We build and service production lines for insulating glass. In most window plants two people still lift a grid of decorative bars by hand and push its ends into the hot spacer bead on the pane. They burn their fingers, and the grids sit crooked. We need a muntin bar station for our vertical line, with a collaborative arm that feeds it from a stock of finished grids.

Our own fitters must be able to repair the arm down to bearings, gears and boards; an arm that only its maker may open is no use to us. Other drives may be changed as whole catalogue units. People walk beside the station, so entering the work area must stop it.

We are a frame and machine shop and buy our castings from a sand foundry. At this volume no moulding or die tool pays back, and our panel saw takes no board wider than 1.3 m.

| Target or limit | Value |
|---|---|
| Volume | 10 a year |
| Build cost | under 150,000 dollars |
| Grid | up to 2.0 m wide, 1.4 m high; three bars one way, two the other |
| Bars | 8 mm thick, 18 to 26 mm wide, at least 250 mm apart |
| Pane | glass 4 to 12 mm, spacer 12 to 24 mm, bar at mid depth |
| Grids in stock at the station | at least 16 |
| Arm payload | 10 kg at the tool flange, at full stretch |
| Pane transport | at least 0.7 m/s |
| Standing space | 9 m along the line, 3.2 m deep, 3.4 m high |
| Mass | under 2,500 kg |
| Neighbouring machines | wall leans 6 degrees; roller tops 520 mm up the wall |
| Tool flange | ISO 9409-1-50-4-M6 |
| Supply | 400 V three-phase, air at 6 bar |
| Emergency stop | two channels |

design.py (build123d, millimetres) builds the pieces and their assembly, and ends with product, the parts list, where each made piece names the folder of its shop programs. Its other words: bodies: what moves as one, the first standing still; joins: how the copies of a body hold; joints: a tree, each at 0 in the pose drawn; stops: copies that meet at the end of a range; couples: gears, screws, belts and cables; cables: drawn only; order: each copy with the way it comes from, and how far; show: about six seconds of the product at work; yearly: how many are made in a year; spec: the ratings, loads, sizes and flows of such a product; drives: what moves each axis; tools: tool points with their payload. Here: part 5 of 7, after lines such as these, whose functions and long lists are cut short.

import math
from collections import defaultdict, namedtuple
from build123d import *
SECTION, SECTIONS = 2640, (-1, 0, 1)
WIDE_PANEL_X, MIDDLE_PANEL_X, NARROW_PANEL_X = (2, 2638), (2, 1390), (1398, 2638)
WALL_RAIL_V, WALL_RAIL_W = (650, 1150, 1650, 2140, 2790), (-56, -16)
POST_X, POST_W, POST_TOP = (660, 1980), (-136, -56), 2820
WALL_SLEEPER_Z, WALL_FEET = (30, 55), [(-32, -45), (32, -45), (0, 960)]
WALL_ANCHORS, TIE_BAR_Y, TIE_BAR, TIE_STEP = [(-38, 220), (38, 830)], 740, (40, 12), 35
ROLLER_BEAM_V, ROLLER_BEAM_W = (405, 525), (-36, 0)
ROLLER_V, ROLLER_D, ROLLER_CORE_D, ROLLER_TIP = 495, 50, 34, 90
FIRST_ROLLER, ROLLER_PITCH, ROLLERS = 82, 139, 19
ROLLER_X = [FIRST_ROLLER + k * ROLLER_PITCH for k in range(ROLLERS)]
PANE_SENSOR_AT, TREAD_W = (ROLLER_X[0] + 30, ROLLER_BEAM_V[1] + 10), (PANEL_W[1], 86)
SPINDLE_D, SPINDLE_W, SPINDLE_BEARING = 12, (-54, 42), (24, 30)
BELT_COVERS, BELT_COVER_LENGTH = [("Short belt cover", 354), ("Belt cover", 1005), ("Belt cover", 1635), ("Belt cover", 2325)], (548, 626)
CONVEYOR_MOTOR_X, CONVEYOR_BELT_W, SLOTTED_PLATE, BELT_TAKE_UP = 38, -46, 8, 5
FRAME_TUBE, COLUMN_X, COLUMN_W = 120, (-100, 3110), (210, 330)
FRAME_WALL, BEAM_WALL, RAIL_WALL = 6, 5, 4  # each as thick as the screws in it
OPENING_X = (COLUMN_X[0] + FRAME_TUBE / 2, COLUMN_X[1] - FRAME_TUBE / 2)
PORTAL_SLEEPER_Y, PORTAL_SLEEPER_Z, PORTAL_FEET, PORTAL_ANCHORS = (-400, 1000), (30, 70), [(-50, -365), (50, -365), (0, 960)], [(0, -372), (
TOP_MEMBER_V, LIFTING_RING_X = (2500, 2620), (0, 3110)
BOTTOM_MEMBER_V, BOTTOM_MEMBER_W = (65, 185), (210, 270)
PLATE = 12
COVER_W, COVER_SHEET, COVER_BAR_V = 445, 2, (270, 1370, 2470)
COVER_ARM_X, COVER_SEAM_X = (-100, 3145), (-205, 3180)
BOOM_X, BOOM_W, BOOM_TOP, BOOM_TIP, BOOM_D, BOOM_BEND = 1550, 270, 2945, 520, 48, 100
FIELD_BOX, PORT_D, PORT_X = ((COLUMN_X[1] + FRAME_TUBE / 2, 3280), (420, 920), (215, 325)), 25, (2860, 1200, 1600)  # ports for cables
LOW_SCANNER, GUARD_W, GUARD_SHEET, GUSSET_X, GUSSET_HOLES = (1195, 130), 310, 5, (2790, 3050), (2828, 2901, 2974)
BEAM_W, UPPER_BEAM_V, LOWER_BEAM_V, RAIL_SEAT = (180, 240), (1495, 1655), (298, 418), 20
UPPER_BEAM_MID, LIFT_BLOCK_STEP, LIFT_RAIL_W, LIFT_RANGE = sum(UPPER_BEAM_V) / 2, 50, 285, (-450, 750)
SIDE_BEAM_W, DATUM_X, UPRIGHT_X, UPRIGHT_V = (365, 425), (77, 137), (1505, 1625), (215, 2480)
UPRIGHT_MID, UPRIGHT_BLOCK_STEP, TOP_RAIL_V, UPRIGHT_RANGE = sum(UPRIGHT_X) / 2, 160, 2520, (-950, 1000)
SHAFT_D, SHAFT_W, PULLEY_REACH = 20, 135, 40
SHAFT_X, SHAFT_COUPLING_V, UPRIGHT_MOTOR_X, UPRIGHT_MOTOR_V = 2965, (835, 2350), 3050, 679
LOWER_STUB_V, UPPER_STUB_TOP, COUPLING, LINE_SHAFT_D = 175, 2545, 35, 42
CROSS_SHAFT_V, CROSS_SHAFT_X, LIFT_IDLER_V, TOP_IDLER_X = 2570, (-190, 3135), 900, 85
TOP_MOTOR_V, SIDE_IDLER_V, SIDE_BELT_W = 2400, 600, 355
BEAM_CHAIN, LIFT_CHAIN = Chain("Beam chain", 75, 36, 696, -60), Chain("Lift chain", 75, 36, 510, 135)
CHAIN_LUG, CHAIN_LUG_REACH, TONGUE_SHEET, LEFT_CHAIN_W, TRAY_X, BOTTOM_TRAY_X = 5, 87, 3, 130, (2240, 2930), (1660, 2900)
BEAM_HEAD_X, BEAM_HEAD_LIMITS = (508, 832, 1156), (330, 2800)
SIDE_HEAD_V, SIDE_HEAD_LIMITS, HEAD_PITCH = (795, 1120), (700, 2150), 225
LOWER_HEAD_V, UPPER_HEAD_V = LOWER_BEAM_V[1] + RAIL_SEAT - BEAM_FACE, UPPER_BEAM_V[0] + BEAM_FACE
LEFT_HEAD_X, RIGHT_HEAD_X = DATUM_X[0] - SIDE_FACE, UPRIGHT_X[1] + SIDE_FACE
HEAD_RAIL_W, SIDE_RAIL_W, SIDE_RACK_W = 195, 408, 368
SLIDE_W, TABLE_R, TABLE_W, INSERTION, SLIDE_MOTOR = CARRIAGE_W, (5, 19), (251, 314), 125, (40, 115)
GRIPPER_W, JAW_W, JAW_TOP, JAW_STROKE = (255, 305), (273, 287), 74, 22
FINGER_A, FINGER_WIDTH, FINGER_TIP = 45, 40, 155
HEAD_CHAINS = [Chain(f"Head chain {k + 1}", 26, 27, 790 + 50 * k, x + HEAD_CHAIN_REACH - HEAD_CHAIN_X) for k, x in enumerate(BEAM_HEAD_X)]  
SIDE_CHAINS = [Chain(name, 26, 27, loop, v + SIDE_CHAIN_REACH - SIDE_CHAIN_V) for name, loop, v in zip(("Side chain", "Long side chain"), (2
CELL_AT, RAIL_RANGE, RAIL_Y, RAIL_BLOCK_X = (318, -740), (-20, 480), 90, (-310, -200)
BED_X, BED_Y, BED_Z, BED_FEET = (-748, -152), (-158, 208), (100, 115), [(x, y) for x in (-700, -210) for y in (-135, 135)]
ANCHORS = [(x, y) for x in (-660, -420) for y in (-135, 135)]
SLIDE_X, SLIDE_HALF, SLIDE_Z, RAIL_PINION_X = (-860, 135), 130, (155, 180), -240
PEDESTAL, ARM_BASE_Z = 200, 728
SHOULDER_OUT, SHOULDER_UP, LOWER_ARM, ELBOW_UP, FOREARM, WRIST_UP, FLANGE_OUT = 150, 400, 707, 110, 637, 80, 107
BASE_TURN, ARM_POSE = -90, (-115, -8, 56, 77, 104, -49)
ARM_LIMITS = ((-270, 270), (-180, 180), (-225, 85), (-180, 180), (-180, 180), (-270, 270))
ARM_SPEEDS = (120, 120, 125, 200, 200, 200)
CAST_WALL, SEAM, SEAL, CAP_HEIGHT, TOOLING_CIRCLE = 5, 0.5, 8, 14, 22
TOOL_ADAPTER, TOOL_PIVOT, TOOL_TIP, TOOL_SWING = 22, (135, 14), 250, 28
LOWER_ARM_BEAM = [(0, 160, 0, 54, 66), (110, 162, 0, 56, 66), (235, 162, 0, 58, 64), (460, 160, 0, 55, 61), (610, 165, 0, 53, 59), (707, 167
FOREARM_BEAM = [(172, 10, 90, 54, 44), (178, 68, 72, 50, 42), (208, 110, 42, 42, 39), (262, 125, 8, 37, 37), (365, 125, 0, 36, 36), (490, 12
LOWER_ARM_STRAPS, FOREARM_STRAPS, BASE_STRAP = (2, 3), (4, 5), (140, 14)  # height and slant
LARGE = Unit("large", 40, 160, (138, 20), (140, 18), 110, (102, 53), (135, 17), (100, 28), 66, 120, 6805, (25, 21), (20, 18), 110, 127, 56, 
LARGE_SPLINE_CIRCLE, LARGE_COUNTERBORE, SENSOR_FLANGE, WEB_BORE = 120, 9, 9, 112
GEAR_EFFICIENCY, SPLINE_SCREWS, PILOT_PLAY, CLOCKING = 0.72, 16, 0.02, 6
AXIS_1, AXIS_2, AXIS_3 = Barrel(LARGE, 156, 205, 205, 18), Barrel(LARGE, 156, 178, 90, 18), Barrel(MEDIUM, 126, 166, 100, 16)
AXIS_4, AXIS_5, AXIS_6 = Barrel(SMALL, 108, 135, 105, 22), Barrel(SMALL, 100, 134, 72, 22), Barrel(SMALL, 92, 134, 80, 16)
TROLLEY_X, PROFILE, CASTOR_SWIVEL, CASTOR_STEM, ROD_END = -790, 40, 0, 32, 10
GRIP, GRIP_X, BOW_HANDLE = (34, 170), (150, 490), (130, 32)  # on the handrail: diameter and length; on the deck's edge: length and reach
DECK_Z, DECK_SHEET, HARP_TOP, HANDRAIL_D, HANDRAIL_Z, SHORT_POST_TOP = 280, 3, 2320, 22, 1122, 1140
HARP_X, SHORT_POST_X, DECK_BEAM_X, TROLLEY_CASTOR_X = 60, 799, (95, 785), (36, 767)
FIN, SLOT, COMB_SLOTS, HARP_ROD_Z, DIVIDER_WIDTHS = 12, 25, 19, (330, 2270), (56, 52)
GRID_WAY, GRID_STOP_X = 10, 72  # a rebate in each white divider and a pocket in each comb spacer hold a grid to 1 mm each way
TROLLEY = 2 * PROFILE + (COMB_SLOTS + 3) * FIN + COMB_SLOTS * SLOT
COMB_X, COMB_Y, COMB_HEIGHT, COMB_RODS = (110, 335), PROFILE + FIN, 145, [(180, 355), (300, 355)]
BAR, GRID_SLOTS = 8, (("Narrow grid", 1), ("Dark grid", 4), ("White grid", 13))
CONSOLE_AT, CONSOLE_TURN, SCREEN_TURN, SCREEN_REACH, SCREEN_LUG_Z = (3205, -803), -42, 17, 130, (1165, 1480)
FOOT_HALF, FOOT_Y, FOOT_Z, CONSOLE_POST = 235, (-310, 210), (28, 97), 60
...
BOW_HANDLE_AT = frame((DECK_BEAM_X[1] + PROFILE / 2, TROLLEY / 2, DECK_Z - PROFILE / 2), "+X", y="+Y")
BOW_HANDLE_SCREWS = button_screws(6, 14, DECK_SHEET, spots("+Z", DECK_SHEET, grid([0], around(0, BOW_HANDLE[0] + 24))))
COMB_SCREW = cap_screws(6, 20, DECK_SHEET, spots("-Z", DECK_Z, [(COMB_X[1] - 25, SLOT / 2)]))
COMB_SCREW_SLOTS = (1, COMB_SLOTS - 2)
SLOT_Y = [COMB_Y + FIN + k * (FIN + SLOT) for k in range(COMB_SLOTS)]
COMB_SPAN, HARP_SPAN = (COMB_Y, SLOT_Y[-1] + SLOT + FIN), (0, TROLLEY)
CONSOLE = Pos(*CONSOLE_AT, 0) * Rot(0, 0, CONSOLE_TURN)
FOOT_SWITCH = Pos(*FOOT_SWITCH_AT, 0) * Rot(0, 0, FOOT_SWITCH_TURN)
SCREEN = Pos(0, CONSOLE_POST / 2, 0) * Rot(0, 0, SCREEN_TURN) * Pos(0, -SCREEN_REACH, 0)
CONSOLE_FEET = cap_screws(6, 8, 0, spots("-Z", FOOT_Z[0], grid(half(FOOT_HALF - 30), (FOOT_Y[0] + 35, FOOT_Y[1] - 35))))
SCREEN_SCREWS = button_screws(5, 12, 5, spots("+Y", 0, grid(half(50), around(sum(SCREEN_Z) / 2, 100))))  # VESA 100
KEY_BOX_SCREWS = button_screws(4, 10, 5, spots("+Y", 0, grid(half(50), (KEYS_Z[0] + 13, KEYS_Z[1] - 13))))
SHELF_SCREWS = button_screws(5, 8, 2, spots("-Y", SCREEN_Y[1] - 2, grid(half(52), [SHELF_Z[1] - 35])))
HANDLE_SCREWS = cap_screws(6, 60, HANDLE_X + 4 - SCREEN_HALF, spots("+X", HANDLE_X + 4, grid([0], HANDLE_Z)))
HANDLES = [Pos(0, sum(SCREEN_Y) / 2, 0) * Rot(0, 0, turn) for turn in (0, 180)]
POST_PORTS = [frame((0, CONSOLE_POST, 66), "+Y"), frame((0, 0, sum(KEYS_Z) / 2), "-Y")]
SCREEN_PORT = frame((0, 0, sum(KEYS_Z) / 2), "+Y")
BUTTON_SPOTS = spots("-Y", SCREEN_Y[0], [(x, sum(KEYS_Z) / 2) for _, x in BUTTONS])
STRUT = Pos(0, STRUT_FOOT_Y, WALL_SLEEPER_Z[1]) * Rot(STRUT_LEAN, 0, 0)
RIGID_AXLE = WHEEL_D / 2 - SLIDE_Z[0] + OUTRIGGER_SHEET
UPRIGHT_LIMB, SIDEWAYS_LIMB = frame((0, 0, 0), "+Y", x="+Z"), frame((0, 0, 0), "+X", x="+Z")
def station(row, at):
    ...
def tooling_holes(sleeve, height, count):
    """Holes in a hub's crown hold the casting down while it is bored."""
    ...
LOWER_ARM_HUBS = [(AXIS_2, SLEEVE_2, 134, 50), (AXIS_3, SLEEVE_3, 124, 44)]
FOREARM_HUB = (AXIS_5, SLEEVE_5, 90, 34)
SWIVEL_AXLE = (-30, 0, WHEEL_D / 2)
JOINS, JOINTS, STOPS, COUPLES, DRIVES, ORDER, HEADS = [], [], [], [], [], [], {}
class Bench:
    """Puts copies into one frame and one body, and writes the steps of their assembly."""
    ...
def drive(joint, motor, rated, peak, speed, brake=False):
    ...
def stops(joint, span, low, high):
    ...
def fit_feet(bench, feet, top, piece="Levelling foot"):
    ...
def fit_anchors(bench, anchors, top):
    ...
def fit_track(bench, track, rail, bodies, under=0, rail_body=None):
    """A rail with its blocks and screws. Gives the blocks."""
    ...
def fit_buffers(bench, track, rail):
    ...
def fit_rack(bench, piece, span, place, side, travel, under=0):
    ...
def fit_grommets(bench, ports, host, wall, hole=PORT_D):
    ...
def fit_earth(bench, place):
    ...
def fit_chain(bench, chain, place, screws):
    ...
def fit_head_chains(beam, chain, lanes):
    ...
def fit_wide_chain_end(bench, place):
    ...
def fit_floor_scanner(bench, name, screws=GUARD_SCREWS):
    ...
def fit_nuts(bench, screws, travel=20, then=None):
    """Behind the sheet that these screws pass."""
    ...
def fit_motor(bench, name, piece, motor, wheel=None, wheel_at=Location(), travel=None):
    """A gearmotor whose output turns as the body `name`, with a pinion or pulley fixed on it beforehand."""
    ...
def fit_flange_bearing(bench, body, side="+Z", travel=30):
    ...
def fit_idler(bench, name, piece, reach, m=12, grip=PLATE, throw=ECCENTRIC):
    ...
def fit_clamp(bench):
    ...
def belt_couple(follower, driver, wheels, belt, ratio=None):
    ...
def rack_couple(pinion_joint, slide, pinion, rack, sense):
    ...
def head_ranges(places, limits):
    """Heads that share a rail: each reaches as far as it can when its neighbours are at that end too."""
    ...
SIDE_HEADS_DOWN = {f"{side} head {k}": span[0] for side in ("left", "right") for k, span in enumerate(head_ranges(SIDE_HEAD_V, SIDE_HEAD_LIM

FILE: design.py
def build_portal_frame():
    floor = Bench(Location()).aside()
    bench = floor.at(WALL)
    bottom = bench.put("Bottom member", "+Z")
    columns = [bench.put("Column", side, Pos(x, 0, 0), weld=bottom) for x, side in zip(COLUMN_X, ("-X", "+X"))]
    top = bench.put("Top member", "+Y", weld=columns)
    sleepers = [floor.put("Portal sleeper", "-Z", Pos(x, 0, 0), weld=column) for x, column in zip(COLUMN_X, columns)]
    floor.put("Scanner plate", "-Y", FOOT_GUARD, weld=sleepers[0])
    middle = sum(DATUM_X) / 2
    stubs = [bench.put("Top stub", "+Z", Pos(middle, TOP_MEMBER_V[0] + 35, COLUMN_W[1]), weld=top), bench.put("Bottom stub", "+Z", Pos(middle, BOTTOM_MEMBER_V[1] - 35, BOTTOM_MEMBER_W[1]), weld=bottom)]
    bench.put("Datum beam", "+Z", weld=stubs)
    for place in CORD_POSTS:
        bench.put("Cord post", "+Z", place, weld=top)
    for track, rail, host in ((UPRIGHT_TRACK, BOTTOM_RAIL, bottom), (UPRIGHT_TRACK, TOP_RAIL, top), *zip([LIFT_TRACK] * 2, LIFT_RAILS, columns)):
        for lug in buffer_lugs(track):
            bench.at(rail * lug).put("Buffer lug", "+Z", travel=20, weld=host)
    bench.put("Bearing bracket", "-Z", HANGER_BRACKET, weld=bench.put("Bearing hanger", "-Y", travel=100, weld=top))
    bench.put("Scanner plate", "+Z", GUARD, weld=bench.put("Scanner block", "+Z", weld=bottom))
    bench.put("Lift chain bracket", "+X", LIFT_CHAIN_AT, weld=columns[1])
    for place, host in zip(SHAFT_BRACKETS + CROSS_BRACKETS, (bottom, top, top, top, top)):
        bench.put("Bearing bracket", "-Z", place, weld=host)
    for place, host in zip(UPRIGHT_IDLERS + LIFT_IDLERS, (columns[0], top, *columns)):
        bench.put("Idler bracket", "-Z", place, weld=host)
    bench.put("Lift motor bracket", "-Z", LIFT_MOTOR, weld=top)
    bench.put("Gusset", "+Z", weld=[bottom, columns[1]])
    bench.put("Draw lug", "-Z", weld=bench.put("Upright motor bracket", "-Z", weld=columns[1]))
    for x, column, bar in zip(COVER_ARM_X, columns, ("Left cover bar", "Right cover bar")):
        for v in COVER_BAR_V:
            arm = bench.put("Cover arm", "+Z", Pos(x, v - 5 * (v > 2400), COLUMN_W[1]), weld=column)
            bench.put(bar, "+Z", Pos(0, v, 0), weld=arm)
    pads = spots("+Y", TOP_MEMBER_V[1], grid(LIFTING_RING_X, [sum(COLUMN_W) / 2]))
    for pad in pads:
        bench.put("Lifting pad", "+Y", pad, weld=top)
    fit_grommets(bench, BOTTOM_PORTS, bottom, FRAME_WALL)
    fit_grommets(bench, [BOOM_PORT], top, FRAME_WALL)
    bench.each("Lifting ring", "+Y", [pads[0] * Rot(0, 0, 180), pads[1]], 90)
    for x in COLUMN_X:
        fit_feet(floor.at(Pos(x, 0, 0)), PORTAL_FEET, PORTAL_SLEEPER_Z[1])
        fit_anchors(floor.at(Pos(x, 0, 0)), PORTAL_ANCHORS, PORTAL_SLEEPER_Z[1])
    fit_earth(floor, Pos(COLUMN_X[0], 0, 0) * PORTAL_EARTH)
    Bench(Location()).fit("portal frame", floor, "+Z")


def build_upright_beam(portal):
    name = portal.at(Pos(UPRIGHT_MID, TOP_RAIL_V, COLUMN_W[1])).joint("upright beam", "slide", "+X", UPRIGHT_RANGE)
    for rail in (BOTTOM_RAIL, TOP_RAIL):
        blocks, buffers = fit_track(portal, UPRIGHT_TRACK, rail, [name] * 2), fit_buffers(portal, UPRIGHT_TRACK, rail)
    stops(name, UPRIGHT_RANGE, *zip(blocks, buffers))
    bench = portal.at(body=name)
    bench.each("Top spacer", "+Z", TOP_BLOCKS)
    bench.screw(moved(TOP_SPACER_SCREWS, *TOP_BLOCKS))
    group = bench.aside()
    beam = group.put("Upright beam", "+Z")
    group.put("Top plate", "+Z", weld=beam)
    arms = [group.put(arm, "-Z", weld=beam) for arm in ("Foot plate", "Belt arm")]
    for arm, place in zip(arms, UPRIGHT_CLAMPS):
        group.put("Belt jaw", "-Z", place, weld=arm)
    group.put("Chain lug", "-Y", UPRIGHT_CHAIN_END, weld=arms[0])
    pads = [group.put("Upright pad", "+Z", place, weld=beam) for place in UPRIGHT_PADS]
    group.put("Chain seat", "+X", weld=group.put("Chain bar", "+X", weld=pads[1]))
    fit_grommets(group, [FOOT_PORT], arms[0], PLATE)
    fit_grommets(group, [UPRIGHT_PORT], beam, BEAM_WALL)
    fit_wide_chain_end(group, UPRIGHT_CHAIN_END)
    for eyes in (WIRE_EYES, CORD_EYES):
        group.screw(eyes, "Cord eye")
    group.put("Tension plate", "+Z")
    group.screw(TENSION_PLATE_SCREWS)
    group.put("Jack block", "+Z")
    group.screw(JACK_BLOCK_SCREWS)
    group.screw(JACK_SCREW)
    bench.fit("upright", group, "+Z")
    bench.screw(moved(TOP_BOLT, *TOP_BLOCKS))
    bench.screw(moved(TOP_SIDE_SCREWS, *TOP_BLOCKS))
    bench.screw(on_blocks(UPRIGHT_TRACK, BOTTOM_RAIL, PLATE))
    return bench


def fit_ends(bench, ends, screws):
    """A cross beam goes in with room at both ends, which shims then fill."""
    rows = sorted({round(spot.position.Y, 3) for spot in screws.spots})
    middle = sum(spot.position.Z for spot in screws.spots) / len(screws.spots)
    bench.each("Shim", "+Z", [end * Pos(0, v, middle) for end in ends for v in rows], 100)
    bench.screw(moved(screws, *ends))


def build_cross_beams(portal):
    name = portal.at(Pos(OPENING_X[0], UPPER_BEAM_MID, LIFT_RAIL_W)).joint("upper beam", "slide", "+Y", LIFT_RANGE, after=SIDE_HEADS_DOWN)
    for rail in LIFT_RAILS:
        blocks, buffers = fit_track(portal, LIFT_TRACK, rail, [name] * 2), fit_buffers(portal, LIFT_TRACK, rail)
    stops(name, LIFT_RANGE, *zip(blocks, buffers))
    upper = portal.at(body=name)
    group = upper.aside()
    beam = group.put("Upper beam", "+Z")
    for end in UPPER_ENDS:
        plate = group.at(end).put("Upper end plate", "-X", weld=beam)
        arm = group.put("Lift arm", "-Z", end, weld=[plate, beam])
    group.put("Chain lug", "+X", LIFT_CHAIN_END, weld=arm)
    fit_grommets(group, [UPPER_PORT], beam, BEAM_WALL)
    fit_grommets(group, [UPPER_ENDS[1] * END_PORT], plate, PLATE)
    fit_wide_chain_end(group, LIFT_CHAIN_END)
    group.put("Trim strip", "+Z")
    group.screw(TRIM_SCREWS)
    upper.fit("upper beam frame", group, "-Z")
    fit_ends(upper, UPPER_ENDS, UPPER_END_SCREWS)
    fit_head_chains(upper, UPPER_CHAIN, UPPER_LANES)
    group = portal.aside()
    beam = group.put("Lower beam", "+Z")
    for end in LOWER_ENDS:
        group.at(end).put("Lower end plate", "-X", weld=beam)
    group.put("Chain block", "-Z", weld=beam)
    fit_grommets(group, LOWER_PORTS, beam, BEAM_WALL)
    portal.fit("lower beam frame", group, "-Z")
    fit_ends(portal, LOWER_ENDS, LOWER_END_SCREWS)
    portal.put("Rail seat", "-Z")
    fit_head_chains(portal, LOWER_CHAIN, LOWER_LANES)
    return upper


def build_upright_drive(portal, upright):
    """Two belts, bottom and top, on one upright shaft; a short belt joins the shaft to its motor."""
    name = portal.at(Pos(SHAFT_X, SHAFT_COUPLING_V[0], SHAFT_W)).joint("upright shaft", "hinge", "+Y")
    shaft, belt_v = portal.at(body=name), UPRIGHT_MOTOR_V + 52
    on_axis = lambda v, side="+Y", x=SHAFT_X: frame((x, v, SHAFT_W), side, x="-Z")
    seats = [on_axis(UPRIGHT_BELT_V[0], "-Y"), on_axis(UPRIGHT_BELT_V[1]), on_axis(belt_v, "-Y")]
    ends = [on_axis(SHAFT_COUPLING_V[0], "-Y"), on_axis(SHAFT_COUPLING_V[1])]
    inserts = [fit_flange_bearing(portal.at(place), name) for place in (SHAFT_BRACKETS[0], SHELF_BEARING)]
    pulleys = [shaft.put("Wide pulley", "-Z", seats[0], 100)]
    lower = shaft.put("Lower stub shaft", "+Y", on_axis(LOWER_STUB_V), 700, clamp=inserts[:2] + pulleys)
    pulleys.append(shaft.put("Wide pulley", "+Y", seats[2], 150, clamp=lower))
    portal.put("Nut plate", "+Y", travel=100, then="-Z")
    motor = portal.at(UPRIGHT_MOTOR).unit("-Z", ("Upright gearmotor",), ("Upright gearmotor output", Location(), portal.at(UPRIGHT_MOTOR).joint("upright motor", "hinge", "+Z")), travel=80)
    portal.screw(UPRIGHT_MOTOR_SCREWS, sunk=230, then="-Z")
    output, seat = portal.at(body="upright motor"), on_axis(belt_v, "-Y", UPRIGHT_MOTOR_X)
    motor_pulley = output.put("Wide pulley", "+Y", seat, 60, clamp=motor[1])
    belt_couple("upright motor", name, (pulleys[1], motor_pulley), portal.wind("Motor belt", frame((SHAFT_X, belt_v, SHAFT_W), "+Y")))  # over the stub's free end
    portal.screw(DRAW_SCREW)
    _, *hubs = shaft.unit("+Y", ("Line shaft", on_axis(SHAFT_COUPLING_V[0] + COUPLING)), *[("Line shaft coupling", end) for end in ends], travel=40, then="-Z")
    JOINS.append([hubs[0], lower, "clamp"])
    inserts += [fit_flange_bearing(portal.at(HANGER_BRACKET), name, "-Y", 100), fit_flange_bearing(portal.at(SHAFT_BRACKETS[1]), name)]
    pulleys.insert(1, shaft.put("Wide pulley", "-Z", seats[1], 100))
    shaft.put("Upper stub shaft", "+Y", on_axis(SHAFT_COUPLING_V[1]), 200, clamp=[*inserts[2:], pulleys[1], hubs[1]])
    for k, end in enumerate(("Bottom", "Top")):
        idler = fit_idler(portal.at(UPRIGHT_IDLERS[k]), f"{end.lower()} idler", "Wide idler", PULLEY_REACH)
        belt = portal.wind(f"{end} belt", frame((SHAFT_X, UPRIGHT_BELT_V[k], SHAFT_W), "+Y", x="-X"))
        clamp = fit_clamp(upright.at(UPRIGHT_CLAMPS[k]))
        belt_couple(f"{end.lower()} idler", name, (pulleys[k], idler), belt)
    belt_couple(name, upright.body, (clamp, pulleys[1]), belt, 360 / WIDE_BELT.turn)
    drive(upright.body, motor[:2], 680, 2000, 800, brake=True)  # 2.4 N m through 10:1 on a pulley of 200 mm a turn


def build_lift_drive(portal, upper):
    """The upper beam hangs on two belts from one cross shaft, which runs in the hollow output of its gearmotor."""
    name = portal.at(LIFT_MOTOR).joint("cross shaft", "hinge", "-Z")
    shaft = portal.at(body=name)
    seats = [frame((x, CROSS_SHAFT_V, SHAFT_W), side, x="-Z") for x, side in zip(COLUMN_X, ("+X", "-X"))]
    inserts = [fit_flange_bearing(portal.at(place), name) for place in CROSS_BRACKETS]
    pulleys = [shaft.put("Wide pulley", "-Z", seats[0], 100)]
    cross = shaft.put("Cross shaft", "+X", frame((CROSS_SHAFT_X[0], CROSS_SHAFT_V, SHAFT_W), "+X"), 3400, clamp=inserts + pulleys)
    pulleys.append(shaft.put("Wide pulley", "+X", seats[1], 100, clamp=cross))
    motor = portal.at(LIFT_MOTOR).unit("-Z", ("Lift gearmotor",), ("Lift gearmotor output", Location(), name), travel=80)
    JOINS.append([cross, motor[1], "clamp"])
    portal.screw(moved(motor_screws(LARGE_MOTOR), LIFT_MOTOR))
    for k, side in enumerate(("left", "right")):
        idler = fit_idler(portal.at(LIFT_IDLERS[k]), f"{side} lift idler", "Wide idler", PULLEY_REACH)
        belt = portal.wind("Lift belt", frame((COLUMN_X[k], CROSS_SHAFT_V, SHAFT_W), "+X", x="-Y"))
        clamp = fit_clamp(upper.at(LIFT_CLAMPS[k]))
        belt_couple(f"{side} lift idler", name, (pulleys[k], idler), belt)
    belt_couple(name, upper.body, (clamp, pulleys[1]), belt, 360 / WIDE_BELT.turn)
    drive(upper.body, motor, 1700, 2400, 400, brake=True)  # 2.4 N m through 25:1; the peak is limited to what the teeth in the clamps bear


def build_gripper(head):
    """The slide toward the glass, and the gripper on it with its fingers, nozzle and sensor."""
    push, jaws = f"{head.body} insertion", [f"{head.body} jaw {k}" for k in "ab"]
    head.at(Pos(0, TABLE_R[0], TABLE_W[0])).joint(push, "slide", "-Z", (0, INSERTION))
    slide = head.unit("+Y", ("Insertion slide",), ("Insertion table", Location(), push), travel=60)
    head.screw(SLIDE_SCREWS, sunk=50, then="+Z")
    stops(push, (0, INSERTION), slide, slide)
    drive(push, slide, 120, 240, 200)  # 0.16 N m on a ball screw of 6 lead
    table = head.at(body=push).aside()
    places = [Pos(0, 0, sum(JAW_W) / 2) * Rot(0, turn, 0) for turn in (0, 180)]
    body, *pair = table.unit("+Y", ("Gripper",), *[("Gripper jaw", place, jaw) for place, jaw in zip(places, jaws)], travel=60)
    for place, name, jaw, a in zip(places, jaws, pair, (FINGER_A, -FINGER_A)):
        table.at(place * Pos(FINGER_A, JAW_TOP, 0)).joint(name, "slide", "-X", (0, JAW_STROKE))
        stops(name, (0, JAW_STROKE), (jaw, body), (jaw, body))
        finger = table.at(Pos(a, 0, 0), name)
        finger.put("Finger", "+Y", travel=30)
        finger.screw(FINGER_SCREW, sunk=40)
    COUPLES.append({"follows": jaws[1], "drive": jaws[0], "ratio": 1, "between": pair[::-1], "unit": True})
    drive(jaws[0], (body, pair[0]), 60, 60, 100)
    table.put("Sensor fork", "-Z", travel=30)
    table.put("Bead nozzle", "-Z", travel=30)
    table.screw(NOZZLE_SCREWS)
    table.put("Glass sensor", "+Z", GLASS_SENSOR, 30)
    head.fit(f"{head.body} gripper", table, "+Y", 200)
    head.at(body=push).screw(GRIPPER_SCREWS, sunk=80, then="+Z")


def side_motor(row):
    """The motor of a side head hangs tail down."""
    return SIDE_MOTOR_AT * Rot(0, 0, 180 * (row == "left"))


def build_head(head, row, end, buffered, belted):
    """A beam head stands on its block; a side head reaches round its beam. `end`: the place of its chain's end. `belted`: the beam whose belt draws it, if it has no pinion."""
    group, on_side = head.aside(), row in TONGUES
    holder = head.aside()
    if on_side:
        holder.put("Chain tongue", "+Y", TONGUES[row])
    else:
        holder.put(f"{row.capitalize()} chain plate", "+Z")
    holder.at(end).put("Chain end", "-Z", travel=20)
    holder.screw(moved(chain_end_screws(TONGUE_SHEET if on_side else 2), end))
    if on_side:
        group.put("Side carriage", "+Y")
        group.put("Head spacer", "+Y")
        group.screw(HEAD_SPACER_SCREWS)
    carriage = group.put("Head carriage", "+Y")
    if on_side:
        group.screw(CARRIAGE_SCREWS)
        group.fit(f"{head.body} chain end", holder, "-Y", 20)
        group.screw(moved(TONGUE_SCREWS, TONGUES[row]))
    buffer = group.screw(HEAD_BUFFER_STUD, "Head buffer")[0] if buffered else None
    if belted:
        group.put("Belt finger", "+Y")
        group.screw(BELT_FINGER_SCREWS)
    head.fit(f"{head.body} carriage", group, "-Z" if on_side else "+Z", 400)
    head.screw(SIDE_CARRIAGE_SCREWS if on_side else CARRIAGE_SCREWS, sunk=10)
    if belted:
        motor = build_side_belt(belted, head)
    else:
        motor = fit_motor(head.at(side_motor(row) if on_side else HEAD_MOTOR_AT), f"{head.body} motor", "Head gearmotor", HEAD_MOTOR, "Head pinion", travel=120)
    build_gripper(head)
    if not on_side:
        head.fit(f"{head.body} chain end", holder, "+Z", 20)
        head.screw(CHAIN_PLATE_SCREWS)
    head.put("Head hood", "+Y", travel=230)
    head.screw(HOOD_SCREWS, then="+Y")
    return carriage, buffer, motor


def build_side_belt(upright, head):
    """The motor on the top plate draws the upper right head by a belt behind the upright beam."""
    motor = fit_motor(upright.at(TOP_MOTOR_AT), "top motor", "Top gearmotor", TOP_MOTOR)
    at = lambda v: frame((UPRIGHT_MID, v, SIDE_BELT_W), "+Z", x="-Y")
    output = upright.at(TOP_MOTOR_AT * Pos(0, 0, TOP_MOTOR_AT.position.Z - SIDE_BELT_W), "top motor")
    pulley = output.put("Motor pulley", "+Z", travel=30)
    output.screw(MOTOR_PULLEY_SCREW, sunk=8)
    idler = fit_idler(upright.at(SIDE_IDLER), "side idler", "Narrow idler", SIDE_BEAM_W[0] - SIDE_BELT_W, 8, SIDE_BEAM_W[1] - SIDE_BEAM_W[0], 0)
    belt = upright.wind("Side belt", at(TOP_MOTOR_V))
    clamp = head.put("Narrow belt clamp", "+X", travel=150, then="-Z")
    head.screw(NARROW_CLAMP_SCREWS, sunk=250)
    belt_couple("top motor", head.body, (clamp, pulley), belt, -360 / NARROW_BELT.turn)
    belt_couple("side idler", "top motor", (pulley, idler), belt)
    drive(head.body, motor, 200, 230, 500, brake=True)  # 1.27 N m through 5:1, limited to what the teeth in the clamp bear
    return motor


def build_heads(beam, row, rail, rack_place, level, turn, lanes, under=0):
    """One row of heads on its rail and rack. `level` is the heads' v or x, and `turn` points their fingers to the middle."""
    across = row not in TONGUES
    track, limits, span, rack_piece, way, chains = (HEAD_TRACK, BEAM_HEAD_LIMITS, HEAD_RACK, "Beam rack", "+X", HEAD_CHAINS) if across else (SIDE_TRACK, SIDE_HEAD_LIMITS, SIDE_RACK, "Side rack", "+Y", SIDE_CHAINS)
    names, ranges = [f"{row} head {k + 1}" for k in range(len(track.blocks))], head_ranges(track.blocks, limits)
    blocks, buffers = fit_track(beam, track, rail, names, under), beam.screw(moved(stop_posts(track), rail), "Stop post")
    rack, sense, built = fit_rack(beam, rack_piece, span, rack_place, *(("+Z", 400) if across else ("+Y", 2200)), under), 1 if turn in (0, 90) else -1, []
    for k, (name, at) in enumerate(zip(names, track.blocks)):
        origin = Pos(at, level, 0) if across else Pos(level, at, 0)
        after = {other: ranges[j][j > k] for j, other in enumerate(names) if j != k} | ({} if across else {"upper beam": LIFT_RANGE[1]})
        beam.at(origin * Pos(0, 0, HEAD_RAIL_W)).joint(name, "slide", way, ranges[k], after=after)
        place, belted = origin * Rot(0, 0, turn), beam if name == "right head 2" else None
        HEADS[name] = beam.at(place, name)
        built.append(build_head(HEADS[name], row, place.inverse() * chain_end(chains[k], lanes[k]), 0 <= k + sense < len(names), belted))
        if not belted:
            rack_couple(f"{name} motor", name, built[k][2][2], rack, -sense)
            drive(name, built[k][2][:2], 200, 300, 400, brake=True)  # 0.32 N m through 10:1 on the pinion; the peak is the gearbox's
    meetings = [(a[1], b[0]) if sense > 0 else (a[0], b[1]) for a, b in zip(built, built[1:])]
    for name, span, low, high in zip(names, ranges, [(blocks[0], buffers[0])] + meetings, meetings + [(blocks[-1], buffers[1])]):
        stops(name, span, low, high)


def build_portal_fittings(portal, upright):
    portal.put("Short cable tray", "-Y", travel=70, then="+Z")
    portal.screw(BOTTOM_TRAY_SCREWS)
    fit_chain(portal, BEAM_CHAIN, UPRIGHT_CHAIN, chain_bolts(2))
    fit_chain(portal, LIFT_CHAIN, LIFT_CHAIN_AT, chain_bolts(6))
    portal.put("Chain post", "-Z")
    portal.screw(CHAIN_POST_SCREWS)
    for bench, lanes, grip in ((portal, LEFT_LANES, 5), (upright, RIGHT_LANES, 6)):
        for chain, lane in zip(SIDE_CHAINS, lanes):
            fit_chain(bench, chain, lane, chain_bolts(grip))
    portal.put("Cable tray", "+Z")
    portal.screw(TRAY_SCREWS)
    portal.put("Field box", "+X")
    portal.screw(FIELD_BOX_SCREWS)
    portal.put("Trip switch", "+Z")
    portal.screw(TRIP_SWITCH_SCREWS)
    portal.screw(SPRING_STUD, "Trip spring")
    for anchor in CORD_ANCHORS:
        portal.screw(anchor, "Cord eye")
    fit_floor_scanner(portal.at(GUARD), "low scanner")
    fit_floor_scanner(Bench(FOOT_GUARD), "foot scanner")
    boom = portal.aside()
    foot = boom.put("Boom foot", "+Y")
    pipe = boom.put("Boom", "+Y", weld=foot)
    boom.put("Boom pad", "-Y", travel=100, weld=pipe)
    boom.put("Boom plug", "+Z", Pos(BOOM_X, BOOM_TOP, BOOM_TIP), 30, press=pipe)
    portal.fit("boom", boom, "+Y")
    portal.screw(BOOM_SCREWS)
    canopy = portal.aside()
    canopy.put("Scanner canopy", "+Z")
    canopy.unit("-Y", ("Top scanner", TOP_SCANNER), ("Top scanner window", TOP_SCANNER))
    canopy.screw(moved(SCANNER_SCREWS, TOP_SCANNER))
    portal.fit("high scanner", canopy, "+Z")
    portal.screw(CANOPY_SCREWS)
    upright.put("Upright cover", "+Z")
    upright.screw(moved(UPRIGHT_PAD_SCREWS, *UPRIGHT_PADS))
    for k, side in enumerate(("Left", "Right")):
        portal.put(f"{side} column cover", "+Z")
        portal.put(f"{side} plinth cover", "+Z")
        portal.put("Corner cover", "+Z", CORNER_COVERS[k])
        for screws in (COVER_SCREWS[k], PLINTH_SCREWS[k], moved(CORNER_SCREWS, CORNER_COVERS[k])):
            portal.screw(screws)

def build_conveyor(wall, title):
    """Each roller turns on a spindle bearing in the beam; one belt runs over the pulleys behind it."""
    beam, names = wall.put("Roller beam", "+Z"), [f"{title} roller {k + 1}" for k in range(ROLLERS)]
    wall.screw(GUIDE_WHEEL_STUDS, "Guide wheel")
    wall.put("Pane sensor", "+Y", PANE_SENSOR, 60)
    wall.screw(moved(PANE_SENSOR_SCREWS, PANE_SENSOR))
    wall.put("Guide strip", "+Z")
    wall.screw(STRIP_SCREWS)
    rollers = [wall.at(Pos(x, ROLLER_V, 0), name) for x, name in zip(ROLLER_X, names)]
    spindles = []
    for roller in rollers:
        roller.joint(roller.body, "hinge", "-Z", on="frame")
        outer, spindle = roller.unit("+Z", ("Spindle bearing", Pos(0, 0, -SPINDLE_BEARING[1]), "frame"), ("Spindle", Pos(0, 0, SPINDLE_W[0])), travel=100)
        JOINS.append([outer, beam, "press"])
        spindles.append(spindle)
    layers = [("Roller core", 0, "+Z", 60), ("Roller tread", TREAD_W[0], "+Z", 100), ("Narrow pulley", CONVEYOR_BELT_W, "-Z", 17)]
    cores, treads, pulleys = [wall.step([roller.copy(piece, Pos(0, 0, w)) for roller in rollers], side, travel) for piece, w, side, travel in layers]
    for spindle, core, tread, pulley in zip(spindles, cores, treads, pulleys):
        JOINS.extend([[core, spindle, "press"], [tread, core, "press"], [pulley, spindle, "press"]])
    idler = wall.at(RETURN_IDLER).joint(f"{title} idler", "hinge", "+Z")
    wheel = wall.at(RETURN_IDLER).unit("-Z", ("Return idler stud",), ("Narrow idler", Pos(0, 0, CONVEYOR_BELT_W - ROLLER_BEAM_W[0]), idler), travel=20)[1]
    wall.put("Shelf spacer", "-Z")
    wall.put("Motor shelf", "-Z")
    wall.screw(MOTOR_SHELF_SCREWS)
    motor = fit_motor(wall.at(CONVEYOR_MOTOR), title, "Small gearmotor", MEDIUM_MOTOR, "Motor pulley", Pos(0, 0, CONVEYOR_BELT_W - CONVEYOR_MOTOR.position.Z))
    belt = wall.wind("Conveyor belt", Location())
    wall.put("Belt guide", "+Y", travel=4, then="-Z")
    wall.screw(BELT_GUIDE_SCREWS)
    wall.put("Cover end", "-Z")
    wall.screw(COVER_END_SCREWS)
    for piece, x in BELT_COVERS:
        wall.put(piece, "-Z", Pos(x, 0, 0))
        wall.screw(moved(BELT_COVER_SCREWS, Pos(x, 0, 0)))
    for name, pulley in zip([*names, idler], [*pulleys, wheel]):
        belt_couple(name, title, (motor[2], pulley), belt)
    drive(title, motor[:2], 4.5, 4.5, 1800, brake=True)  # 1.27 N m through 10:1, limited to what the belt bears


def build_wall_section(index, title):
    floor = Bench(Pos(index * SECTION, 0, 0)).aside()
    wall = floor.at(WALL)
    rail = wall.put("Wall rail", "+Z", Pos(0, WALL_RAIL_V[0], 0))
    posts = [wall.put("Wall post", "-Z", place, weld=rail) for place in POSTS]
    rails = [rail] + [wall.put("Wall rail", "+Z", Pos(0, v, 0), weld=posts) for v in WALL_RAIL_V[1:]]
    for place, post in zip(POSTS, posts):
        sleeper = floor.put("Wall sleeper", "-Z", place, weld=post)
        floor.put("Wall strut", "+X", place * STRUT, 100, weld=[post, sleeper])
        wall.put("Beam pad", "+Z", place, weld=post)
        wall.put("Skirt lug", "+Z", place, weld=post)
        wall.put("Hose spigot", "-Z", place * SPIGOT_AT, 30, weld=post)
    for place, post in zip(POSTS, posts):
        wall.put("Post plug", "+Y", place * frame((0, POST_TOP, sum(POST_W) / 2), "+Y"), 20, press=post)
        fit_feet(floor.at(place), WALL_FEET, WALL_SLEEPER_Z[1], "Short levelling foot")
        fit_anchors(floor.at(place), WALL_ANCHORS, WALL_SLEEPER_Z[1])
    for (v, rail), (x, side) in grid(list(zip(WALL_RAIL_V, rails)), list(zip(WIDE_PANEL_X, ("-X", "+X")))):
        wall.put("Rail plug", side, frame((x, v, sum(WALL_RAIL_W) / 2), side), 20, press=rail)
    floor.put("Blower", "+X", POSTS[0])
    for side, pair in (("-X", BLOWER_SCREWS.spots[:2]), ("+X", BLOWER_SCREWS.spots[2:])):
        floor.at(POSTS[0]).screw(BLOWER_SCREWS._replace(spots=pair), then=side)
    fit_earth(floor, POSTS[1] * WALL_EARTH)
    conveyor = wall.aside()
    build_conveyor(conveyor, title)
    wall.fit(f"{title} beam", conveyor, "+Z")
    wall.screw(moved(PAD_SCREWS, *POSTS), sunk=10)
    wall.put("Skirt", "+Z")
    wall.screw(moved(SKIRT_SCREWS, *POSTS))
    wall.put("Ledge", "+Z")
    wall.screw(LEDGE_SCREWS)
    for kind, x in (("Middle", MIDDLE_PANEL_X), ("Narrow", NARROW_PANEL_X)) if index < 0 else (("Wide", WIDE_PANEL_X),):
        for level, rows in (("lower", LOWER_ROWS), ("upper", UPPER_ROWS)):
            wall.put(f"{kind} {level} panel", "+Z")
            wall.screw(panel_screws(x, rows))
    Bench(Location()).fit(f"{title} section", floor, "+Y")


def build_rail_unit():
    """The blocks stand on the bed, and the rails run out with the slide. Gives the magnet that holds the trolley."""
    cell = Bench(CELL).aside()
    cell.put("Rail bed", "+Z")
    fit_feet(cell, BED_FEET, BED_Z[1], "Tall levelling foot")
    anchors = [Pos(x, y, 0) for x, y in ANCHORS]
    cell.each("Floor anchor", "-Z", anchors, 160)
    for side, z in (("-Z", BED_Z[0] - NUT[12][1]), ("+Z", BED_Z[1])):
        cell.each("Nut M12", side, [Pos(0, 0, z) * place for place in anchors], 110)
    fit_earth(cell, BED_EARTH)
    cell.put("Slide stop", "+Z", BED_STOP)
    cell.screw(moved(STOP_SCREWS, BED_STOP), sunk=10)
    buffers = cell.screw(moved(STOP_STUDS, BED_STOP), "End buffer")
    name = cell.at(Pos(0, 0, SLIDE_Z[0])).joint("arm rail", "slide", "+X", RAIL_RANGE)
    slide = cell.at(body=name)
    group = slide.aside()
    group.put("Arm slide", "+Z")
    for rail in ARM_RAILS:
        fit_track(group, ARM_TRACK, rail, ["frame"] * 2, rail_body=name)
    stops(name, RAIL_RANGE, *zip(group.each("Slide stop", "-Z", SLIDE_STOPS), buffers))
    group.screw(moved(STOP_SCREWS, *SLIDE_STOPS), sunk=10)
    rack = fit_rack(group, "Arm rack", ARM_RACK, SLIDE_RACK, "+Z", 30)
    group.put("Outrigger", "-Z")
    group.screw(OUTRIGGER_SCREWS)
    for place, wheel in zip(RIGID_CASTORS, ("front wheel", "rear wheel")):
        axle = place * frame((0, 0, RIGID_AXLE), "+Y")
        group.at(axle).joint(wheel, "hinge", "+Z")
        group.unit("-Z", ("Rigid castor", place), ("Rigid castor wheel", axle, wheel))
        group.screw(moved(RIGID_CASTOR_SCREWS, place))
    cell.fit("slide", group, "+Z")
    for rail in ARM_RAILS:
        cell.screw(on_blocks(ARM_TRACK, rail, BED_SCREW_GRIP))
    cell.each("Motor post", "+Z", [Pos(*tuple(spot.position)[:2], BED_Z[1]) for spot in RAIL_MOTOR_POST_SCREWS.spots])
    cell.put("Rail motor plate", "+Z")
    cell.screw(RAIL_MOTOR_POST_SCREWS)
    motor = fit_motor(cell.at(RAIL_MOTOR), "rail motor", "Small gearmotor", MEDIUM_MOTOR, "Rail pinion")
    rack_couple("rail motor", name, motor[2], rack, -1)
    drive(name, motor[:2], 850, 1300, 400, brake=True)  # 1.27 N m through 10:1 on the pinion; the peak is what the rack's teeth bear
    housing = cell.aside()
    front = housing.put("Enclosure front", "+Z")
    back = housing.put("Enclosure back", "+Y", weld=front)
    sides = [housing.put("Enclosure side", side, Pos(x, 0, 0), weld=[front, back]) for x, side in ((BED_X[0] - 2, "-X"), (BED_X[1], "+X"))]
    housing.put("Tail end", "-X", weld=housing.put("Tail cover", "-X", weld=sides[0]))
    for port, sheet in ((BACK_PORT, back), (Pos(BED_X[1], 0, 0) * SIDE_PORT, sides[1])):
        fit_grommets(housing, [port], sheet, 2, ENCLOSURE_PORT_D)
    housing.put("Dock", "-Y")
    housing.screw(DOCK_SCREWS)
    fit_nuts(housing, DOCK_SCREWS)
    magnet = housing.put("Holding magnet", "-Y", MAGNET_AT)
    housing.screw(moved(MAGNET_SCREW, MAGNET_AT))
    under_bed, over_bed = (GUARD_SCREWS._replace(grip=GUARD_SHEET + 2, spots=GUARD_SCREWS.spots[k::2]) for k in (0, 1))
    fit_floor_scanner(housing.at(CELL_GUARD), "cell scanner", over_bed)
    fit_nuts(housing.at(CELL_GUARD), over_bed)
    box = housing.at(Pos(BED_X[0] - 2, 0, 0) * STOP_BOX)
    box.put("Stop box", "+Z")
    box.screw(STOP_BOX_SCREWS)
    fit_nuts(box, STOP_BOX_SCREWS)
    cell.fit("enclosure", housing, "+Z", 800)
    for screws in ENCLOSURE_SCREWS:
        cell.screw(screws)
    cell.at(CELL_GUARD).screw(under_bed)
    fit_nuts(cell.at(CELL_GUARD), under_bed, 6, (("+X", 60), ("-Y", 600)))
    pedestal = slide.aside()
    foot = pedestal.put("Pedestal foot", "+Z")
    pedestal.put("Pedestal top", "+Z", Pos(0, 0, ARM_BASE_Z), weld=pedestal.put("Pedestal tube", "+Z", weld=foot))
    slide.fit("pedestal", pedestal, "+Z")
    slide.screw(PEDESTAL_SCREWS)
    build_arm(slide.at(Pos(0, 0, ARM_BASE_Z) * Rot(0, 0, BASE_TURN)))
    Bench(Location()).fit("arm unit", cell, "-Y", 1500)
    return magnet


def build_joint_unit(axis, barrel, link, held, out, sense):
    """A joint unit in its link's barrel. `held` and `out` stand on the seam, in that link and in the one that it turns against."""
    unit, z, rotor = barrel.unit, levels(barrel.unit), held.joint(f"{axis} rotor", "hinge", "+Z")
    named = lambda piece: f"{unit.name.capitalize()} {piece}"
    at = lambda height: Pos(0, 0, height)
    bearing = lambda bench, height: bench.unit("+Z" if height < z.stator else "-Z", (f"Bearing {unit.ball} outer", at(height)), (f"Bearing {unit.ball} inner", at(height), rotor), travel=80)

    def gear_set(bench, side):
        generator, cup = bench.copy(named("wave generator"), body=rotor), out.copy(named("flexspline"))
        return bench.step([generator, cup, bench.copy(named("circular spline"))], side, 60)[:2]

    motor = held.aside()
    housing = motor.put(named("motor housing"), "+Z")
    front = bearing(motor, z.floor - 9)
    stator = motor.put(named("stator"), "-Z", at(z.stator - unit.stator[1]), 60, glue=housing)
    spindle = motor.at(body=rotor).aside()
    shaft = spindle.put(named("rotor shaft"), "+Z")
    magnets = spindle.put(named("rotor"), "-Z", at(z.stator - unit.stator[1]), 100, glue=shaft)
    motor.fit(f"{axis} spindle", spindle, "-Z", 120)
    if unit is LARGE:  # its end plate covers the spline's screws
        generator, cup = gear_set(motor, "+Z")
        motor.put(named("torque sensor"), "+Z", travel=60)
        motor.screw(spline_screws(unit), sunk=LARGE_COUNTERBORE)
    end = held.aside()
    plate = end.put(named("end plate"), "+Z")
    rear = bearing(end, z.plate - 5)
    motor.fit(f"{axis} motor end", end, "-Z", 60)
    motor.unit("-Z", (named("brake"),), (named("brake disc"), Location(), rotor), travel=40)
    motor.screw(tie_bolts(unit))
    motor.put(f"Motor encoder ring {unit.shaft[0]}", "-Z", at(z.back - 3), 20, rotor, glue=shaft)
    motor.put(f"Encoder read head {unit.shaft[0]}", "-Z", at(z.back), 20)
    motor.screw(read_head_screws(unit))
    if unit is not LARGE:
        gear = held.aside()
        gear.put(named("torque sensor"), "+Z")
        generator, cup = gear_set(gear, "-Z")
        gear.screw(spline_screws(unit))
        motor.fit(f"{axis} gear", gear, "+Z", 60)
    JOINS.extend([[front[0], housing, "press"], [rear[0], plate, "press"], [front[1], shaft, "press"], [rear[1], shaft, "press"], [generator, shaft, "glue"]])
    held.fit(f"{axis} motor", motor, "-Z" if unit is LARGE else "+Z", 200)
    held.step([held.copy(named("output bearing outer")), out.copy(named("output bearing inner"))], "+Z", 40)
    held.screw(seat_screws(unit))
    held.put(named("seal"), "+Z", at(0.5 - SEAL), 20, press=link)
    hub = out.aside()
    flange = hub.put(named("output flange"), "+Z")
    way = hub.put(named("cable tube"), "-Z", at(z.board + 3), 50, glue=flange)
    held.fit(f"{axis} flange", hub, "+Z", 180)
    out.screw(flange_screws(unit))
    out.put(f"Output encoder ring {unit.tube[0]}", "-Z", at(z.board + 3), 80, glue=way)
    held.screw(board_posts(unit), "Board post")
    board = held.at(board_place(unit))
    board.put(unit.board.name, "+Z", travel=80)
    board.screw(board_screws(unit.board))
    COUPLES.append({"follows": rotor, "drive": axis, "ratio": sense * unit.ratio, "between": [generator, cup], "unit": True})
    return stator, magnets


def arm_frames():
    steps = [Location(), Pos(SHOULDER_OUT, 0, SHOULDER_UP), Pos(0, 0, LOWER_ARM), Pos(0, 0, ELBOW_UP), Pos(FOREARM, 0, 0), Pos(0, 0, WRIST_UP)]
    frames = [Location()]
    for step, way, angle in zip(steps, ARM_AXES, ARM_POSE):
        frames.append(frames[-1] * step * Rot(*(WAYS[way] * angle)))
    return frames


ARM_AXES = ("+Z", "+Y", "+Y", "+X", "+Y", "+X")
TOOL = SLEEVE_6 * Pos(0, 0, TOOL_FACE)
# Each axis: its barrel, the link that holds the unit and the unit's place there, turned so that its board's trunk pads face the cable way; the other link and the seam there; the rotor's sense.
ARM_JOINTS = [(AXIS_1, 0, SEAT_1 * Rot(0, 0, -90), 1, SLEEVE_1, -1), (AXIS_2, 1, SEAT_2 * Rot(0, 0, -60), 2, SLEEVE_2, 1), (AXIS_3, 3, SEAT_3 * Rot(0, 0, 150), 2, SLEEVE_3, -1),
              (AXIS_4, 4, SEAT_4 * Rot(0, 0, 90), 3, SLEEVE_4, -1), (AXIS_5, 5, SEAT_5, 4, SLEEVE_5, 1), (AXIS_6, 5, SEAT_6, 6, SLEEVE_6, -1)]
LINKS = []


def build_arm(pedestal):
    LINKS.extend(pedestal.at(place, f"axis {k}" if k else None) for k, place in enumerate(arm_frames()))
    benches = [link.aside() for link in LINKS]
    castings = [bench.put(piece, "+Z") for bench, piece in zip(benches, ("Arm base", "Shoulder", "Lower arm", "Elbow", "Forearm", "Wrist"))]
    for k, (barrel, holder, seat, other, sleeve, sense) in enumerate(ARM_JOINTS):
        limits = [limit - ARM_POSE[k] for limit in ARM_LIMITS[k]]
        axis = LINKS[k + 1].joint(f"axis {k + 1}", "hinge", ARM_AXES[k], limits, on=LINKS[k].body)
        held = benches[holder].at(seat)
        motor = build_joint_unit(axis, barrel, castings[holder], held, Bench(LINKS[other].place * sleeve, LINKS[other].body, held.steps), sense)
        continuous, _, average, peak = barrel.unit.torques
        drive(axis, motor, min(round(continuous * barrel.unit.ratio * GEAR_EFFICIENCY), average), peak, ARM_SPEEDS[k], brake=True)
    benches[0].put("Base socket", "-X", BASE_SOCKET, 40)
    for k, piece, hubs, count in ((2, "Grey plug", LOWER_ARM_HUBS, 2), (4, "White plug", [FOREARM_HUB], 4)):
        for hole in (hole for _, sleeve, height, _ in hubs for hole in tooling_holes(sleeve, height, count)):
            benches[k].at(hole).put(piece, "+Z", Pos(0, 0, -CAST_WALL), 20, press=castings[k])
    pedestal.fit("base with unit", benches[0], "+Z")
    pedestal.screw(ARM_BASE_SCREWS)
    for k, (barrel, holder, seat, other, sleeve, sense) in enumerate(ARM_JOINTS):
        seam = LINKS[other].at(sleeve)
        if k < 5:
            seam.fit(f"link {k + 1}", benches[k + 1], "+Z" if other > holder else "-Z", 60)
        else:
            flange = seam.put("Tool flange", "+Z", travel=30)
        seam.screw(sleeve_screws(barrel))
    for k, seat in enumerate((SEAT_2, SEAT_3, SEAT_4, SEAT_5, SEAT_6), 1):
        barrel, holder, *_ = ARM_JOINTS[k]
        rim = LINKS[holder].at(seat)
        rim.put(f"Axis {k + 1} O-ring", "-Z", travel=20)
        rim.put(f"Axis {k + 1} cap", "-Z", travel=20)
        rim.screw(cover_screws(barrel), sunk=CAP_HEIGHT)
    straps = [(0, "Base strap", Location())]
    straps += [(2, f"Lower arm strap {end}", station(LOWER_ARM_BEAM[row], SIDEWAYS_LIMB)) for end, row in zip("AB", LOWER_ARM_STRAPS)]
    straps += [(4, f"Forearm strap {end}", station(FOREARM_BEAM[row], Location())) for end, row in zip("AB", FOREARM_STRAPS)]
    for k, piece, place in straps:
        JOINS.append([LINKS[k].wind(piece, place), castings[k], "tie"])
    tool, fingers, turns = LINKS[6].at(TOOL), ("tool finger a", "tool finger b"), [Rot(0, 0, turn) for turn in (0, 180)]
    tool.put("Tool dowel", "+Z", Pos(0, 0, -6) * TOOL_DOWEL_AT, 20, press=flange)
    tool.put("Tool adapter", "+Z", travel=30)
    tool.screw(TOOL_SCREWS)
    body, *pair = tool.unit("+Z", ("Tool gripper",), *[("Tool finger", turn, name) for turn, name in zip(turns, fingers)], travel=40)
    tool.screw(TOOL_SET_SCREWS, sunk=10)
    for turn, name in zip(turns, fingers):
        tool.at(turn * Pos(TOOL_PIVOT[1], 0, TOOL_PIVOT[0])).joint(name, "hinge", "+Y", (0, TOOL_SWING))
    COUPLES.append({"follows": fingers[1], "drive": fingers[0], "ratio": 1, "between": pair[::-1], "unit": True})
    drive(fingers[0], (body, pair[0]), 4.6, 4.6, 50)


def fit_tie_rod(bench, piece, x, z, y):
    """A threaded rod along y through a stack that lies from y[0] to y[1], with a nut at each end."""
    bench.put(piece, "-Y", frame((x, y[0] - ROD_END, z), "-Y"), y[1] - y[0] + 40)
    for end, side in zip(y, ("-Y", "+Y")):
        bench.put("Nut M8", side, frame((x, end, z), side), 20)


def build_trolley(magnet):
    trolley, along = Bench(TROLLEY_FRAME).aside(), lambda y: Pos(0, y, 0)
    beams = [trolley.put("End beam", "-Y", along(TROLLEY_ENDS[0]))]
    trolley.each("Deck beam", "+Y", [Pos(x, 0, 0) for x in DECK_BEAM_X])
    trolley.screw(moved(DECK_BEAM_SCREWS[0], along(TROLLEY_ENDS[0])))
    for spot in DECK_SCREWS.spots + moved(BOW_HANDLE_SCREWS, BOW_HANDLE_AT).spots:
        trolley.put("Slot nut", "+Y", spot * Pos(0, 0, -DECK_SHEET), TROLLEY)
    beams.append(trolley.put("End beam", "+Y", along(TROLLEY_ENDS[1])))
    trolley.screw(moved(DECK_BEAM_SCREWS[1], along(TROLLEY_ENDS[1])))
    trolley.put("Slot nut", "-X", KEEPER_AT * Rot(0, 0, 90), TROLLEY)
    trolley.put("Keeper", "+Y", KEEPER_AT, 20, magnet=magnet)
    trolley.screw(moved(KEEPER_SCREW, KEEPER_AT))
    trolley.put("Bow handle", "+X", BOW_HANDLE_AT, 40)
    trolley.screw(moved(BOW_HANDLE_SCREWS, BOW_HANDLE_AT))
    for (y, beam), (x, side) in grid(list(zip(TROLLEY_ENDS, beams)), ((0, "-X"), (TROLLEY, "+X"))):
        trolley.put("End cap", side, frame((x, y, DECK_Z - PROFILE), side, y="+Z"), 20, press=beam)
    tray = trolley.aside()
    deck = tray.put("Deck", "+Z")
    comb = trolley.aside()
    comb.put("Comb fin", "+Y", along(COMB_Y))
    spacers = []
    for y in SLOT_Y:
        spacers.append(comb.put("Comb spacer", "+Y", along(y), 30))
        comb.put("Comb fin", "+Y", along(y + SLOT), 30)
    for x, z in COMB_RODS:
        fit_tie_rod(comb, "Comb rod", x, z, COMB_SPAN)
    tray.fit("comb", comb, "+Z")
    tray.screw(moved(COMB_SCREW, *[along(SLOT_Y[k]) for k in COMB_SCREW_SLOTS]))
    trolley.fit("deck with comb", tray, "+Z")
    trolley.screw(DECK_SCREWS)
    harp = trolley.aside()
    harp.put("Harp post", "-Y")
    handrail = harp.put("Handrail", "+X")
    for x in GRIP_X:
        harp.put("Handrail grip", "+X", frame((x, PROFILE / 2, HANDRAIL_Z), "+X"), TROLLEY, press=handrail)
    harp.put("Short post", "+X")
    for screws in HANDRAIL_SCREWS:
        harp.screw(screws)
    stack = [("Blue divider", PROFILE), ("Blue divider", COMB_Y)] + [row for y in SLOT_Y for row in (("White divider", y), ("Blue divider", y + SLOT))] + [("Blue divider", COMB_SPAN[1])]
    for piece, y in stack:
        harp.put(piece, "+Y", along(y), 30)
    harp.put("Harp post", "+Y", along(TROLLEY - PROFILE))
    for z in HARP_ROD_Z:
        fit_tie_rod(harp, "Harp rod", HARP_X, z, HARP_SPAN)
    rail = harp.put("Harp rail", "+Z")
    harp.screw(HARP_SCREWS)
    for y, side in ((0, "-Y"), (TROLLEY, "+Y")):
        harp.put("End cap", side, frame((HARP_X, y, HARP_TOP + PROFILE), side), 20, press=rail)
    trolley.fit("harp", harp, "+Z", 2200)
    trolley.screw(moved(POST_SCREWS, along(TROLLEY_ENDS[0])))
    trolley.screw(moved(POST_SCREWS._replace(spots=POST_SCREWS.spots[:1]), along(TROLLEY_ENDS[1])))
    for x, y in grid(TROLLEY_CASTOR_X, TROLLEY_ENDS):
        place = Pos(x, y, 0) * Rot(0, 0, CASTOR_SWIVEL)
        trolley.unit("-Z", ("Swivel castor", place), ("Swivel castor wheel", place * frame(SWIVEL_AXLE, "+Y")), travel=60)
    for piece, k in GRID_SLOTS:
        trolley.put(piece, "+Z", along(SLOT_Y[k] + SLOT - (GRID_WAY + BAR) / 2), 200, rests=[spacers[k]] + [deck] * (piece != "Narrow grid"))
    Bench(Location()).fit("trolley", trolley, "-Y", 1000)

def build_console():
    console = Bench(CONSOLE).aside()
    weight = console.put("Foot weight", "+Z")
    foot = console.put("Console foot", "+Z", weld=weight)
    for x, side in ((-FOOT_HALF - 2, "-X"), (FOOT_HALF, "+X")):
        console.put("Foot cheek", side, Pos(x, 0, 0), weld=foot)
    post, stand = console.put("Console post", "+Z", weld=weight), console
    console = stand.at(SCREEN)
    plate = console.put("Screen plate", "-Y", weld=[console.put("Screen lug", "-Y", Pos(0, 0, z), weld=post) for z in SCREEN_LUG_Z])
    for x in half(SHELF_ARM_X):
        console.put("Shelf arm", "-Y", Pos(x, 0, 0), weld=plate)
    stand.put(f"Grommet {PORT_D} x 3", "+Y", POST_PORTS[0], 65, then="-Z", snap=post)
    fit_grommets(stand, POST_PORTS[1:], post, 3)
    fit_grommets(console, [SCREEN_PORT], plate, 5)
    stand.screw(CONSOLE_FEET, "Buffer")
    shelf = console.aside()
    tray = shelf.put("Shelf", "+Z")
    for x, side in ((-SCREEN_HALF, "-X"), (SCREEN_HALF - 2, "+X")):
        shelf.put("Shelf cheek", side, Pos(x, 0, 0), weld=tray)
    console.fit("keyboard shelf", shelf, "-Y")
    console.screw(SHELF_SCREWS)
    keys = console.aside()
    box = keys.put("Key box", "-Y")
    for spot in KEY_BOX_SCREWS.spots:
        keys.put("Clinch nut", "-Y", spot * Pos(0, 0, -7) * Rot(180, 0, 0), 10, then="+X", press=box)
    for x, side in ((-SCREEN_HALF, "-X"), (SCREEN_HALF - 2, "+X")):
        keys.put("Key box end", side, Pos(x, 0, 0), weld=box)
    keys.step([keys.copy(piece, spot) for (piece, _), spot in zip(BUTTONS, BUTTON_SPOTS)], "-Y", 60)
    keys.each("Button ring nut", "+Y", [spot * Pos(0, 0, -8) for spot in BUTTON_SPOTS], 60)
    console.fit("keys", keys, "-Y")
    console.screw(KEY_BOX_SCREWS)
    JOINS.append([*console.unit("-Y", ("Panel PC",), ("Touch screen",)), "glue"])
    console.screw(SCREEN_SCREWS)
    for place in HANDLES:
        handle = console.at(place)
        handle.each("Handle post", "+X", [frame((SCREEN_HALF, 0, z), "+X") for z in HANDLE_Z], 60)
        handle.put("Handle", "+X")
        handle.screw(HANDLE_SCREWS)
    for piece, x in (("Keyboard", KEYBOARD_X), ("Mouse", MOUSE_X)):
        console.put(piece, "+Z", Pos(x, 90 - SHELF_DEPTH, SHELF_Z[0] + 2), 40, rests=tray)
    Bench(Location()).fit("console", console, "-Y", 1000)
    Bench(FOOT_SWITCH).unit("-Y", ("Foot switch",), ("Foot switch pedal",))


def lay_out():
    build_portal_frame()
    portal = Bench(WALL)
    upper = build_cross_beams(portal)
    build_heads(portal, "lower", LOWER_RAIL, LOWER_RACK, LOWER_HEAD_V, 0, LOWER_LANES, RAIL_SEAT)
    build_heads(upper, "upper", UPPER_RAIL, UPPER_RACK, UPPER_HEAD_V, 180, UPPER_LANES)
    upright = build_upright_beam(portal)
    build_upright_drive(portal, upright)
    build_lift_drive(portal, upper)
    build_heads(portal, "left", DATUM_RAIL, DATUM_RACK, LEFT_HEAD_X, -90, LEFT_LANES)
    build_heads(upright, "right", UPRIGHT_RAIL, UPRIGHT_RACK, RIGHT_HEAD_X, 90, RIGHT_LANES)
    build_portal_fittings(portal, upright)
    for index, title in zip(SECTIONS, ("infeed", "conveyor", "outfeed")):
        build_wall_section(index, title)
    floor = Bench(Location())
    for (start, portal_x), side in zip(TIES, ("-X", "+X")):
        floor.put("Tie bar", side, Pos(start, 0, 0), 3600)
        floor.screw(moved(WALL_TIE_SCREWS, Pos(start, 0, 0), Pos(start + TIE_LENGTH, 0, 0)))
        floor.screw(moved(PORTAL_TIE_SCREWS, Pos(portal_x, 0, 0)))
    build_trolley(build_rail_unit())
    build_console()


lay_out()

# ================================================================ the product
STEEL, SHEET, STAINLESS, SHAFTING, ALLOY_STEEL = "mild steel S235", "steel DC01", "stainless steel 304", "hardened shaft steel", "alloy steel 42CrMo4"
ALUMINIUM, HARD_ALUMINIUM, EXTRUSION, CASTING, POM = "aluminium 6061-T6", "aluminium 7075-T6", "aluminium 6063-T6", "aluminium A356", "acetal (POM)"
BLUE, WHITE, GREY, BLACK, ROYAL = "#14648c paint", "#f1f2f4 paint", "#aeb4bd paint", "#1b1c1e paint", "#27489b plastic"
ZINC, ANODISED, RUBBER = "zinc steel", "aluminium", "black rubber"
SPINDLE, RACK, LINE_SHAFT = "sealed spindle bearing 12 x 24 x 30", "rack and pinion set, module 1.5", "line shaft with two bellows couplings, clamp hubs, 60 N m"
SMALL_GEARMOTOR, TOP_GEARMOTOR = "servo gearmotor 400 V 400 W, planetary 10:1, brake, absolute encoder, thermal protector", "servo gearmotor 400 V 400 W, planetary 5:1, brake, absolute encoder, thermal protector"
UPRIGHT_GEARMOTOR, LIFT_GEARMOTOR = "servo gearmotor 400 V 750 W, planetary 10:1, brake, absolute encoder, thermal protector", "hollow-shaft servo gearmotor 400 V 750 W, planetary 25:1, clamp ring, brake, absolute encoder, thermal protector"
HEAD_GEARMOTOR = "right-angle servo gearmotor 48 V 100 W, 10:1, brake, absolute encoder, thermal protector, one-cable plug"
SERVO_SLIDE, AIR_GRIPPER = "electric slide, servo motor 48 V 50 W beside its ball screw, stroke 125, one-cable plug", "single-acting pneumatic parallel gripper, cylinder with rack and pinion, stroke 2 x 22"
